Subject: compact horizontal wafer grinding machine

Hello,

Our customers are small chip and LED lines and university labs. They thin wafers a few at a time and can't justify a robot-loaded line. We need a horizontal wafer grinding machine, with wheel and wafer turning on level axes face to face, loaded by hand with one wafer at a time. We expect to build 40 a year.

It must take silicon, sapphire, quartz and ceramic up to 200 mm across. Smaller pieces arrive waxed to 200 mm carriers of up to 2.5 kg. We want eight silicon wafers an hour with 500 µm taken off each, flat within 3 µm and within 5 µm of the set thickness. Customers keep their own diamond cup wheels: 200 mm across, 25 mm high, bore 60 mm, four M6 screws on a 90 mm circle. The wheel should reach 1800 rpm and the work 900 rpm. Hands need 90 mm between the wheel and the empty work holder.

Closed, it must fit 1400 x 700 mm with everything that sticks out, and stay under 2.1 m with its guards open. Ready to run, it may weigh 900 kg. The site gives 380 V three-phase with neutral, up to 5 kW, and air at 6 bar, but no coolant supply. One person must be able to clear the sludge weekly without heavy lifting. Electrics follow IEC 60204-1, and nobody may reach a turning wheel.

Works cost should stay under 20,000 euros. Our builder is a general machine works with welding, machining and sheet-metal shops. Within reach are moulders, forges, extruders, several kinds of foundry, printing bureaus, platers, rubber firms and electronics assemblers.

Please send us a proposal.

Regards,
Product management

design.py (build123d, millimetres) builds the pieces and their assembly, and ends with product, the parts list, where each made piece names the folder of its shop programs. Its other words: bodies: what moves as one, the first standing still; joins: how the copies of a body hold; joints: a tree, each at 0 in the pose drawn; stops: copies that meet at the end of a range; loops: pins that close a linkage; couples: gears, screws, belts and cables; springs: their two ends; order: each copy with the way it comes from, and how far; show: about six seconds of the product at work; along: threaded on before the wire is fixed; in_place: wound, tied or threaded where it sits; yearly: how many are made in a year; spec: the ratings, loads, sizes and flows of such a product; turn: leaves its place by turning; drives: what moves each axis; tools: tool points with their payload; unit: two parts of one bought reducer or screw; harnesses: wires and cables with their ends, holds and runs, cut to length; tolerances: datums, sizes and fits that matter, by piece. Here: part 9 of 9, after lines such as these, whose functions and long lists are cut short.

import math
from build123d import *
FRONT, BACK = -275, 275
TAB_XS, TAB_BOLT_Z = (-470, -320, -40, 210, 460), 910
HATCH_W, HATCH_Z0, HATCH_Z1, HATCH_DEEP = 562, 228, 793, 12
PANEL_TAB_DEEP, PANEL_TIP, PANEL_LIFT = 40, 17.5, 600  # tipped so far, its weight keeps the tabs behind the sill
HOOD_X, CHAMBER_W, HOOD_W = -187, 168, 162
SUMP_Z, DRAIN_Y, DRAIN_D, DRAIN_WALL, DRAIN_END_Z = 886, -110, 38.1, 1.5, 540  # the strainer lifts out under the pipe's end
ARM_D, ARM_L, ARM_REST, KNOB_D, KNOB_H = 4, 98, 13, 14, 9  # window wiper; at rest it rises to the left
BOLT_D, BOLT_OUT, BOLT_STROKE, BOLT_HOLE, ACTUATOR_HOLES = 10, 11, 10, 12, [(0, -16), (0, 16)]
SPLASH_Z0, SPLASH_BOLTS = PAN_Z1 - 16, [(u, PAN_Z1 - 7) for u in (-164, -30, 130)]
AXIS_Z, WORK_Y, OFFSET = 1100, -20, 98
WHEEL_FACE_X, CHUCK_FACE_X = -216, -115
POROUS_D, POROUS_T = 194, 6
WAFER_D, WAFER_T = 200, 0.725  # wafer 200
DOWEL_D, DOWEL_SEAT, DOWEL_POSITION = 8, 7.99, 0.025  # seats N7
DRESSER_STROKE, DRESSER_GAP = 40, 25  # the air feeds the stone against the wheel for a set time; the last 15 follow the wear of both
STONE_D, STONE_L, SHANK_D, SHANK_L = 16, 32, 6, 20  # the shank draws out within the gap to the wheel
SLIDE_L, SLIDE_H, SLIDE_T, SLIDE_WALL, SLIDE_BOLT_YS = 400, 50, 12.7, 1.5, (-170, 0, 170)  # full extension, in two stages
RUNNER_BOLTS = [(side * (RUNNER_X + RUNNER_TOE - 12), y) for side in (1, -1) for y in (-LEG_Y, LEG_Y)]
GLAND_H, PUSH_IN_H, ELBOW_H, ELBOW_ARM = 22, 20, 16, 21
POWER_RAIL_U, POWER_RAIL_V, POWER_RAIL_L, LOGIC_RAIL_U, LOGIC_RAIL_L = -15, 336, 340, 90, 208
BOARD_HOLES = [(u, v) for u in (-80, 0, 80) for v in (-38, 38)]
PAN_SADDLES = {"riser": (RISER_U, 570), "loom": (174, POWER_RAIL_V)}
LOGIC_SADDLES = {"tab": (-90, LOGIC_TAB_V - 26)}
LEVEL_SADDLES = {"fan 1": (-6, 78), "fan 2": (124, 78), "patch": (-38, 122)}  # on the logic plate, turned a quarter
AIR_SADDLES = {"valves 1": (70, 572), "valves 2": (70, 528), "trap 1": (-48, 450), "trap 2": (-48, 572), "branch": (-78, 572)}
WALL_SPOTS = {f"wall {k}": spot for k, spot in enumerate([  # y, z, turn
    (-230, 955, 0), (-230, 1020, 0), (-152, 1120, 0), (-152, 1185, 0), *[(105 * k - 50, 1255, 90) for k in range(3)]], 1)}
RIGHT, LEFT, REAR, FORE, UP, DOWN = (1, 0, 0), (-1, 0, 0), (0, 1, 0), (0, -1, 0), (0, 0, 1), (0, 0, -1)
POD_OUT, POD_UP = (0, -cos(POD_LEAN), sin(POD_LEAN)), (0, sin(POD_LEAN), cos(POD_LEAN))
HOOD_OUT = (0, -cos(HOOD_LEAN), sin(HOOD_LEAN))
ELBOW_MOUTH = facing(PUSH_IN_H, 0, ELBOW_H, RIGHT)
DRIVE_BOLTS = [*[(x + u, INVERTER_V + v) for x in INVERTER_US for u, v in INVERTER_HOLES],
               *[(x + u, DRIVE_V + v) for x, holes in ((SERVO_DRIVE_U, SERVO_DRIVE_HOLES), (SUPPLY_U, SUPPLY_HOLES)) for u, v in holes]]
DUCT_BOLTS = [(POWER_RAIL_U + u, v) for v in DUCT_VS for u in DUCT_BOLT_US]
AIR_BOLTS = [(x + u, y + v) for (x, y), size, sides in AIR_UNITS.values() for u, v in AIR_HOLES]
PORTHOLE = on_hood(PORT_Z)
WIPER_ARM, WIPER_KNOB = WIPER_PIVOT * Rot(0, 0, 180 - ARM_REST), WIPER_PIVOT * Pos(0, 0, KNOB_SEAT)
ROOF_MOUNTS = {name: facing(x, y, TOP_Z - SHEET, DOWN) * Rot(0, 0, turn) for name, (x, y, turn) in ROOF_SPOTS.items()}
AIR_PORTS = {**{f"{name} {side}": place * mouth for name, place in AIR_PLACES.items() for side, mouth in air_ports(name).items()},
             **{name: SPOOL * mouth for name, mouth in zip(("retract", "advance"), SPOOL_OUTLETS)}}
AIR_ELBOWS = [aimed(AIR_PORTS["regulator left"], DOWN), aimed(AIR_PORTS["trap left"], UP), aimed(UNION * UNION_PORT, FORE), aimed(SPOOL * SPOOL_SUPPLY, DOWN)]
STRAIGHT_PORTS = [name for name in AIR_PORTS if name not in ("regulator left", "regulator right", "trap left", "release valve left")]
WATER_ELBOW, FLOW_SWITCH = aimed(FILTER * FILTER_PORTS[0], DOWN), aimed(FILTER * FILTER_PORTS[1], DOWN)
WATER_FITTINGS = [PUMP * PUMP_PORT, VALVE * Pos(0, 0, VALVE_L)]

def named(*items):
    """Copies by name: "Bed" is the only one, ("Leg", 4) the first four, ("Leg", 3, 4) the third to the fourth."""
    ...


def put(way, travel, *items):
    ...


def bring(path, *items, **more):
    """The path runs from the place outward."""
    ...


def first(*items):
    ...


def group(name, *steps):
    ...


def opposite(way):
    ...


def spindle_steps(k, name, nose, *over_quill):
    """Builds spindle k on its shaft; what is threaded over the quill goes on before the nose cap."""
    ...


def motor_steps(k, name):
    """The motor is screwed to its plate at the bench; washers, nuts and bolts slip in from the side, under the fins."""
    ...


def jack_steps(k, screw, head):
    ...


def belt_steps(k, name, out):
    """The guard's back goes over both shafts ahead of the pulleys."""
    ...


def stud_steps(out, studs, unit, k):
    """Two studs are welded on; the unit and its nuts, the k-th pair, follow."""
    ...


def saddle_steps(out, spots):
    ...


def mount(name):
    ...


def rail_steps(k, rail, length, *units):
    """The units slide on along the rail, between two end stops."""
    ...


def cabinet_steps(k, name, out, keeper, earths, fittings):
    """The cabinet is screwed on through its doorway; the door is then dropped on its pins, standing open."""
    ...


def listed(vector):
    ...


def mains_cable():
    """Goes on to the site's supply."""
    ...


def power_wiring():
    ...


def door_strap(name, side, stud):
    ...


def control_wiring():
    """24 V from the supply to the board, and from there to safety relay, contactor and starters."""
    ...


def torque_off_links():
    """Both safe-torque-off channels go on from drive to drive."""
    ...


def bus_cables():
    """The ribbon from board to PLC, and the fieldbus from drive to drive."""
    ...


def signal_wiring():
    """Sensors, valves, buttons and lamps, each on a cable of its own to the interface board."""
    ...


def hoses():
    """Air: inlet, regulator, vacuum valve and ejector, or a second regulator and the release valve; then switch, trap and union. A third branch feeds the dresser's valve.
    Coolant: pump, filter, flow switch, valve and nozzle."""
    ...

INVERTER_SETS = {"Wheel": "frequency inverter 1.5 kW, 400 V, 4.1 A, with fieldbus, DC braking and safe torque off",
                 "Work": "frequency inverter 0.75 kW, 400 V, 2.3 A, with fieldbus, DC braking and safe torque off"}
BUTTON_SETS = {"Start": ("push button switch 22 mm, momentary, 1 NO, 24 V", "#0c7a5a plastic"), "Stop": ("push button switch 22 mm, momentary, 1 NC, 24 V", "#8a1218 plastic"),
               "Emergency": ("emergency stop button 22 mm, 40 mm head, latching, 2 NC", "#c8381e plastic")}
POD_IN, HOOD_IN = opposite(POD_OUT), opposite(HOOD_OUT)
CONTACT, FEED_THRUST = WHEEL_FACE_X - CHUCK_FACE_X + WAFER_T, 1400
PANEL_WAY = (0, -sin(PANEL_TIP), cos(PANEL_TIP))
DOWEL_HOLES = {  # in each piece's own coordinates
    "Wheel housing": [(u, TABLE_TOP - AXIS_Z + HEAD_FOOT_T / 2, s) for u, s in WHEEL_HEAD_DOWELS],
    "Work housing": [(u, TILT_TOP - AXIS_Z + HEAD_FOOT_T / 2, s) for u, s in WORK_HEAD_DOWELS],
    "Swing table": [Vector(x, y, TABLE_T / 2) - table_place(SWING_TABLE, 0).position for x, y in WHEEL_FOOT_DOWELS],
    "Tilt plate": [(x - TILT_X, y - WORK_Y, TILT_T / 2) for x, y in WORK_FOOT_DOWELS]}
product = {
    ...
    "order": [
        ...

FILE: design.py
        put(UP, 60, "@feed table"), put(UP, 60, "Swing table"), put(UP, 40, ("Block screw", 32)), put(UP, 50, ("Nut bracket screw", 4)), put(UP, 80, "Swing pin"),
        group("tilt plate", first("Tilt plate"), put(UP, 40, ("Housing dowel", 3, 4)), put(UP, 40, ("Tilt adjuster", 3))),

        group("nose cap 1", first("Nose cap-1"), put(RIGHT, 30, "Lip seal-1")),
        group("wheel head", *spindle_steps(1, "Wheel", RIGHT, "Splash shield", "Cap gasket-1"), put(RIGHT, 50, "Wheel flange"), put(RIGHT, 20, "Nose nut-1")),
        put(LEFT, 320, "@wheel head"), put(UP, 60, ("Housing dowel", 2)), put(UP, 40, ("Housing screw", 6)),
        bring([(30, 0, 0), (0, 0, 350)], "Cup wheel"), *[bring([(45, 0, 0), (0, 0, 350)], f"Wheel screw-{k}") for k in range(1, 5)],
        group("nose cap 2", first("Nose cap-2"), put(LEFT, 30, "Lip seal-2")),
        group("chuck", first("Chuck body"), put(LEFT, 20, "Porous plate")),
        group("bellows", first("Drum cover"), put(LEFT, 20, "Bellows"), put(UP, 80, "Bellows clamp-1"), put(DOWN, 80, "Bellows clamp-2"), put(RIGHT, 20, ("Bellows screw", 6))),
        group("work head", *spindle_steps(2, "Work", LEFT, "@bellows", "Drum gasket", "Bellows flange", "Cap gasket-2"), put(UP, 80, "Bellows clamp-3"), put(DOWN, 80, "Bellows clamp-4"),
              put(LEFT, 20, ("Bellows screw", 7, 12)), put(LEFT, 50, "Chuck flange"), put(LEFT, 20, "Nose nut-2"),
              put(LEFT, 30, "Chuck O-ring"), put(LEFT, 40, "@chuck"), bring([(33, 0, 0), (0, 0, 150)], ("Chuck screw", 2)), bring([(33, 0, 0), (0, 0, -150)], ("Chuck screw", 3, 4)),
              put(DOWN, 30, "@tilt plate"), put(UP, 40, ("Housing screw", 7, 12))),
        put(RIGHT, 420, "@work head"), put(UP, 20, ("Tilt seat washer", 4)), put(UP, 20, ("Tilt ball washer", 4)), put(UP, 60, ("Tilt lock screw", 4)),
        *[bring([(15, 0, 0), way], screws) for way, screws in (((0, 0, 250), ("Drum screw", 4)), ((0, -250, 0), "Drum screw-5"), ((0, 250, 0), "Drum screw-6"))],
        *jack_steps(1, "Jack screw-1", FORE), *jack_steps(2, "Jack screw-2", FORE), *jack_steps(3, "Yaw screw-1", LEFT), *jack_steps(4, "Yaw screw-2", LEFT),
        *motor_steps(1, "Wheel"), *motor_steps(2, "Work"), *belt_steps(1, "Wheel", LEFT), *belt_steps(2, "Work", RIGHT),
        put(RIGHT, 40, "Union rotor", "Union body"), bring([(0, 0, -16), (10, 0, 0), (0, -300, 0)], "Union stay"), put(RIGHT, 20, ("Stay screw", 2)), put(DOWN, 12, "Air elbow-3"),

        group("dresser guide", first("Dresser guide"), put(LEFT, 20, "Ram wiper"), put(LEFT, 50, "Dresser gasket"), put(LEFT, 120, "Dresser ram")),
        group("dresser valve", first("Dresser valve"), put(FORE, 20, ("Air fitting", 10, 11)), put(REAR, 20, "Air elbow-4"), put(REAR, 20, ("Silencer", 2))),
        group("dresser", first("Dresser yoke"), put(DOWN, 20, "@dresser valve"), put(DOWN, 30, ("Dresser valve screw", 2)), put(RIGHT, 50, "Dresser cylinder", "Dresser rod"),
              *[bring([(-45, 0, 0), (0, 0, 80)], nut) for nut in ("Cylinder nut", "Rod nut")], put(UP, 20, ("Throttle", 2)), put(DOWN, 20, "Reed switch"),
              {"put": named("Reed band"), "in_place": "tied"}, put(LEFT, 70, "@dresser guide")),
        bring([(65, 0, 0), (0, -200, 0)], "@dresser"), *[bring([(21, 0, 0), (0, 0, rise), (0, -100, 0)], ("Dresser screw", k, k + 1)) for k, rise in ((1, 8), (3, -8))],
        bring([(-SHANK_L - 2, 0, 0), (0, 0, 400)], "Dresser stone"), put(UP, 400, "Stone screw"),
        bring([(0, -15, 0), (30, 0, 0), (0, 0, 200)], "@feed switches"), put(UP, 20, ("Switch bracket screw", 2)),

        rail_steps(1, "Power rail", POWER_RAIL_L, "Safety relay", "Contactor", ("Motor starter", 2), "Mains terminals", "Control breaker", "Main breaker"),
        group("drive pan", first("Drive pan"), *saddle_steps(RIGHT, PAN_SADDLES),
              *[put(RIGHT, 60, f"{name} inverter sink", f"{name} inverter") for name in INVERTER_SETS],
              put(RIGHT, 60, "Servo drive", "Power supply"), put(RIGHT, 170, ("Drive screw", len(DRIVE_BOLTS))),
              put(RIGHT, 60, "@power rail"), put(RIGHT, 130, ("Mounting rail screw", 2)), put(RIGHT, 170, "Lower duct", "Upper duct"), put(RIGHT, 170, ("Duct screw", len(DUCT_BOLTS)))),
        group("air pan", first("Air pan"), *saddle_steps(LEFT, AIR_SADDLES), put(LEFT, 60, "Filter regulator", ("Air valve", 2), "Ejector", "Water trap", "Vacuum switch"),
              put(LEFT, 60, ("Air unit screw", len(AIR_BOLTS))), put(LEFT, 20, "Gauge stem", "Gauge case", "Gauge dial", "Gauge pointer"),
              put(REAR, 10, ("Air elbow", 2)), put(FORE, 10, "Air cross"),
              *[bring([listed(AIR_PORTS[name].z_axis.direction * 10), (-60, 0, 0)], f"Air fitting-{k}") for k, name in enumerate(STRAIGHT_PORTS[:-2], 1)],
              bring([(0, 10, 0), (-60, 0, 0)], "Release regulator")),
        bring([(-140, 0, 0), (0, -600, 0)], "@drive pan"), bring([(100, 0, 0), (0, -600, 0)], "@air pan"),
        *[bring([(-20 * sx, 0, 0), (0, 100 * sy, 0)], ("Pan screw", 2 * k + 1, 2 * k + 2)) for k, (sx, sy) in enumerate(((1, -1), (1, 1), (-1, -1), (-1, 1)))],
        group("splash wall", first("Splash wall"), put(LEFT, 20, ("Grommet", 2))),
        bring([(-3, 0, 0), (0, 0, -20), (-140, 0, 0), (0, -600, 0)], "@splash wall"), put(LEFT, 20, ("Splash wall screw", len(SPLASH_BOLTS)), mount("pan back")),
        rail_steps(2, "Logic rail", LOGIC_RAIL_L, "PLC", "PLC module"),
        group("logic plate", first("Logic plate"), put(LEFT, 20, ("Standoff", len(BOARD_HOLES))), put(RIGHT, 20, "@logic rail"), put(RIGHT, 20, ("Mounting rail screw", 3, 4)),
              put(RIGHT, 20, "Interface board"), *saddle_steps(RIGHT, LOGIC_SADDLES), *saddle_steps(RIGHT, LEVEL_SADDLES), put(RIGHT, 20, ("Board screw", len(BOARD_HOLES)))),
        put(RIGHT, 60, "@logic plate"), put(RIGHT, 30, ("Logic plate screw", 4), "Bed earth stud"), put(RIGHT, 20, "Earth washer-7"), put(RIGHT, 20, "Earth nut-7"),
        put(FORE, 10, mount("leg")), put(RIGHT, 20, mount("top tie"), mount("supply")), put(LEFT, 20, mount("bed end")),
        group("filter", first("Coolant filter"), put(RIGHT, 20, "Water elbow"), put(LEFT, 20, "Flow switch"), put(LEFT, 20, "Coolant valve", "Valve lever"), put(LEFT, 20, "Water fitting-2")),
        put(FORE, 500, "@filter"), bring([(0, -14, 0), (0, 0, -60)], ("Filter screw", 2)),
        group("drip tray", first("Drip tray"), put(RIGHT, 20, "Tray end-1"), put(LEFT, 20, "Tray end-2")),
        bring([(0, 0, 5), (0, -520, 0)], "@drip tray"),
        *[step for k, out in ((1, RIGHT), (2, LEFT)) for step in (
            group(f"runner {k}", first(f"Tray runner-{k}"), put(opposite(out), 20, f"Tank slide outer-{k}"), put(opposite(out), 20, ("Tank slide screw", 3 * k + 4, 3 * k + 6)),
                  put(FORE, SLIDE_L + 10, f"Tank slide middle-{k}")),
            bring([(0, 0, 20), (0, -560, 0)], f"@runner {k}"))],
        *[bring([(0, 0, 20), (0, math.copysign(100, y), 0)], f"Runner screw-{k}") for k, (x, y) in enumerate(RUNNER_BOLTS, 1)],

        group("tank lid", first("Tank lid"), put(DOWN, 30, ("Pump nut", 4))),
        group("tank", first("Tank"), put(UP, 200, "Tank weir"), put(RIGHT, 20, "Tank end-1"), put(LEFT, 20, "Tank end-2"), put(FORE, 20, ("Tank handle", 2), ("Drain socket", 2)),
              put(RIGHT, 20, "Tank pad-1"), put(LEFT, 20, "Tank pad-2"), put(RIGHT, 20, "Tank slide inner-1"), put(LEFT, 20, "Tank slide inner-2"),
              put(RIGHT, 20, ("Tank slide screw", 3)), put(LEFT, 20, ("Tank slide screw", 4, 6)), put(FORE, 20, ("Drain plug", 2)),
              put(FORE, 30, "Level gauge"), bring([(0, 30, 0), (40, 0, 0), (0, 0, 200)], ("Level gauge nut", 2)), put(UP, 40, "@tank lid"), put(UP, 140, "Coolant pump"),
              put(UP, 20, ("Pump screw", 4)), put(LEFT, 20, "Water fitting-1"), put(UP, 110, "Strainer")),
        put(FORE, 520, "@tank"),
        bring([(15, 0, 0), (0, 0, 5), (155, 0, 0)], ("Duct lid", 2)), put(UP, 20, ("Terminal lid", 2)), put(UP, 20, ("Terminal lid screw", 8)),
        bring([(-20, 0, 0), (0, 0, 350)], "Wafer"),
        group("window wiper", first("Wiper arm"), put(tuple(WIPER_ARM.x_axis.direction), ARM_L, "Wiper blade")),
        group("hood", first("Hood"), put(DOWN, 20, "Hinge bar"), put(RIGHT, 20, "Hood cheek"), put(LEFT, 20, "Stay cheek"), put(HOOD_OUT, 30, "Hood grip"),
              *stud_steps(LEFT, ("Hood switch stud", 3, 4), "Hood lock eye", 2),
              put(HOOD_IN, 20, "Window gasket"), put(HOOD_IN, 20, "Window"), put(HOOD_OUT, 20, "Porthole ring"), put(HOOD_OUT, 30, ("Porthole screw", 3), "Wiper bush"), put(HOOD_IN, 20, ("Porthole washer", 3)),
              put(HOOD_IN, 20, ("Porthole nut", 3), "Wiper nut"), put(HOOD_IN, 40, "@window wiper"), put(HOOD_OUT, 20, "Wave washer"), put(HOOD_OUT, 20, "Wiper knob"),
              put(tuple(-PORTHOLE.y_axis.direction), 10, "Knob screw"),
              put(LEFT, 20, "Hood stay screw-1"), put(RIGHT, 20, "Hood stay spacer-1"), put(RIGHT, 20, "Hood stay"), put(RIGHT, 20, ("Hood stay pin", 2)),
              put(LEFT, 20, "Hood stay spacer-3"), put(LEFT, 20, "Hood stay spacer-2")),
        put(UP, 300, "@hood"), *[put(UP, 20, f"Hood hinge fixed-{k}", f"Hood hinge moving-{k}") for k in (1, 2)], put(UP, 20, ("Hinge screw", 8)), put(LEFT, 20, "Hood stay screw-2"),
        put(RIGHT, 20, "Hood lock", "Hood lock plunger"), put(RIGHT, 12, ("Stud nut", 2)), put(RIGHT, 10, *[mount(name) for name in WALL_SPOTS]),
        put(UP, 30, "Tower pole", "Tower base", "Green lamp", "Red lamp", "Tower cap"),

        group("front panel", first("Front panel"), put(REAR, 20, ("Panel tab", 2)), *[put(FORE, 30, f"Latch body-{k}", f"Latch button-{k}", f"Latch lever-{k}") for k in (1, 2)],
              put(REAR, 20, ("Latch bracket", 2))),
        group("front skin", first("Front skin"), put(REAR, 30, "Header"),
              bring([tuple(Vector(PANEL_WAY) * 60), (0, -60, 0)], "@front panel", turn={"at": [0, FRONT, HATCH_Z0], "axis": RIGHT, "angle": PANEL_TIP}), put(REAR, 10, ("Latch cam", 2))),
        put(FORE, 100, "@front skin"),
        group("rear skin", first("Rear skin"), put(FORE, 20, ("Cover tab", len(TAB_XS)))), put(REAR, 100, "@rear skin"),
        group("pod", first("Pod"), put(POD_IN, 10, ("Pod nut", 4)), put(RIGHT, 20, "Pod cheek-1"), put(LEFT, 20, "Pod cheek-2")),
        group("right cover", first("Cover cheek-1"), put(LEFT, 10, ("Cheek nut", 3)), put(LEFT, 20, "Right cover"), put(POD_OUT, 80, "@pod"),
              put(DOWN, 20, ("Tie bar", 2)), put(DOWN, 20, ("Tie mount", len(ROOF_MOUNTS)))),
        group("left cover", first("Cover cheek-2"), put(RIGHT, 10, ("Cheek nut", 4, 6)), put(RIGHT, 20, "Left cover")),
        put(RIGHT, 650, "@right cover"), put(LEFT, 340, "@left cover"), put(REAR, 20, ("Cover screw", len(TAB_XS))), put(REAR, 100, "Filter fan", "Air filter"),
        group("controls", first("Control plate"), put(POD_OUT, 50, "Touch panel", "Touch screen"),
              *[bring([tuple(Vector(POD_OUT) * 3.2), tuple(Vector(POD_UP) * 20 * side)], ("Panel clip", k, k + 1)) for k, side in ((1, 1), (3, -1))], put(POD_IN, 30, ("Clip screw", 4)),
              *[step for name in BUTTON_SETS for step in (put(POD_OUT, 30, f"{name} bezel", f"{name} button"), put(POD_IN, 30, f"{name} contacts"))]),
        put(POD_OUT, 80, "@controls"), put(POD_OUT, 20, ("Control plate screw", 4)),
        *cabinet_steps(1, "right", RIGHT, "Door keeper", (2, 3), [
            put(REAR, 30, "Isolator plate", "Isolator knob"), put(FORE, 30, "Isolator body"), put(REAR, 20, "Mains gland"),
            bring([(0, -60, 0), (100, 0, 0)], "Bay fan"), put(REAR, 20, ("Bay fan screw", 4)), bring([(0, 80, 0), (100, 0, 0)], mount("band")),
            *[bring([(0, -6, 0), (0, 0, rise), (0, -60, 0), (100, 0, 0)], ("Bay fan nut", k, k + 1)) for k, rise in ((1, -15), (3, 15))]]),
        *cabinet_steps(2, "left", LEFT, "Left door keeper", (5, 5), [put(REAR, 20, "Air inlet")]),
        group("keys", first("Door key", "Spare key"), {"put": ["Key ring-1"], "in_place": "opened"}), put(RIGHT, 30, "@keys"),
    ],
    "harnesses": [harness.entry for harness in (mains_cable(), power_wiring(), door_strap("right", 1, 3), door_strap("left", -1, 5),
                                                *control_wiring(), *torque_off_links(), *bus_cables(), *signal_wiring(), *hoses())],
    "show": [  # wheel and chuck turn against each other, each so that its drag tightens its nose nut
        {"move": {"hood lock": BOLT_STROKE}, "seconds": 0.2},
        {"move": {"hood": 90}, "seconds": 0.8},
        {"move": {"feed": -60, "wheel": 180, "chuck": -90, "crank": 360, "dresser": DRESSER_GAP}, "seconds": 1.4},
        {"move": {"hood": 0, "dresser": 0}, "seconds": 0.8},
        {"move": {"hood lock": 0}, "seconds": 0.2},
        {"move": {"feed": CONTACT, "wheel": 720, "chuck": -360, "window wiper": 50}, "seconds": 0.8},
        {"move": {"wheel": 2880, "chuck": -1440, "crank": 720}, "seconds": 2, "steady": True},
        {"move": {"feed": 0, "wheel": 3600, "chuck": -1800, "window wiper": 0}, "seconds": 1.1},
        {"move": {"hood lock": BOLT_STROKE}, "seconds": 0.2},
        {"move": {"hood": 90}, "seconds": 0.8},
    ],
    "tolerances": {name: {"features": [{"at": listed(at), "position": DOWEL_POSITION} for at in holes]} for name, holes in DOWEL_HOLES.items()},
    "spec": {
        "grams": 760000,
        "wafer": WAFER_D, "rpm": 2000, "volts": 380, "watts": 3000,
        "mates": [["Chuck body-1", "wafer chuck 200", [CHUCK_FACE_X, WORK_Y, AXIS_Z], LEFT]],
        "loads": [{"joint": "feed", "newtons": FEED_THRUST}],  # the thrust closes through the bed; none of it reaches the stand
        "flows": [  # chuck vacuum, coolant, and its way back to the tank
            {"of": "air", "bar": 0.9, "in": [CHUCK_FACE_X + POROUS_T + 4, WORK_Y, AXIS_Z], "out": listed((AIR_ELBOWS[2] * ELBOW_MOUTH * Pos(0, 0, -3)).position), "bore": 3.5},
            {"of": "water", "bar": 1, "in": listed((WATER_ELBOW * ELBOW_MOUTH * Pos(0, 0, -3)).position), "out": listed((WATER_FITTINGS[1] * Pos(0, 0, PUSH_IN_H - 3)).position),
             "open": {"coolant valve": 0}, "shut": {"coolant valve": 90}, "bore": 7.5},
            {"of": "water", "bar": 0.05, "in": [HOOD_X, DRAIN_Y, SUMP_Z - 5], "out": [HOOD_X, DRAIN_Y, DRAIN_END_Z + 5], "bore": 30}],
    },
}
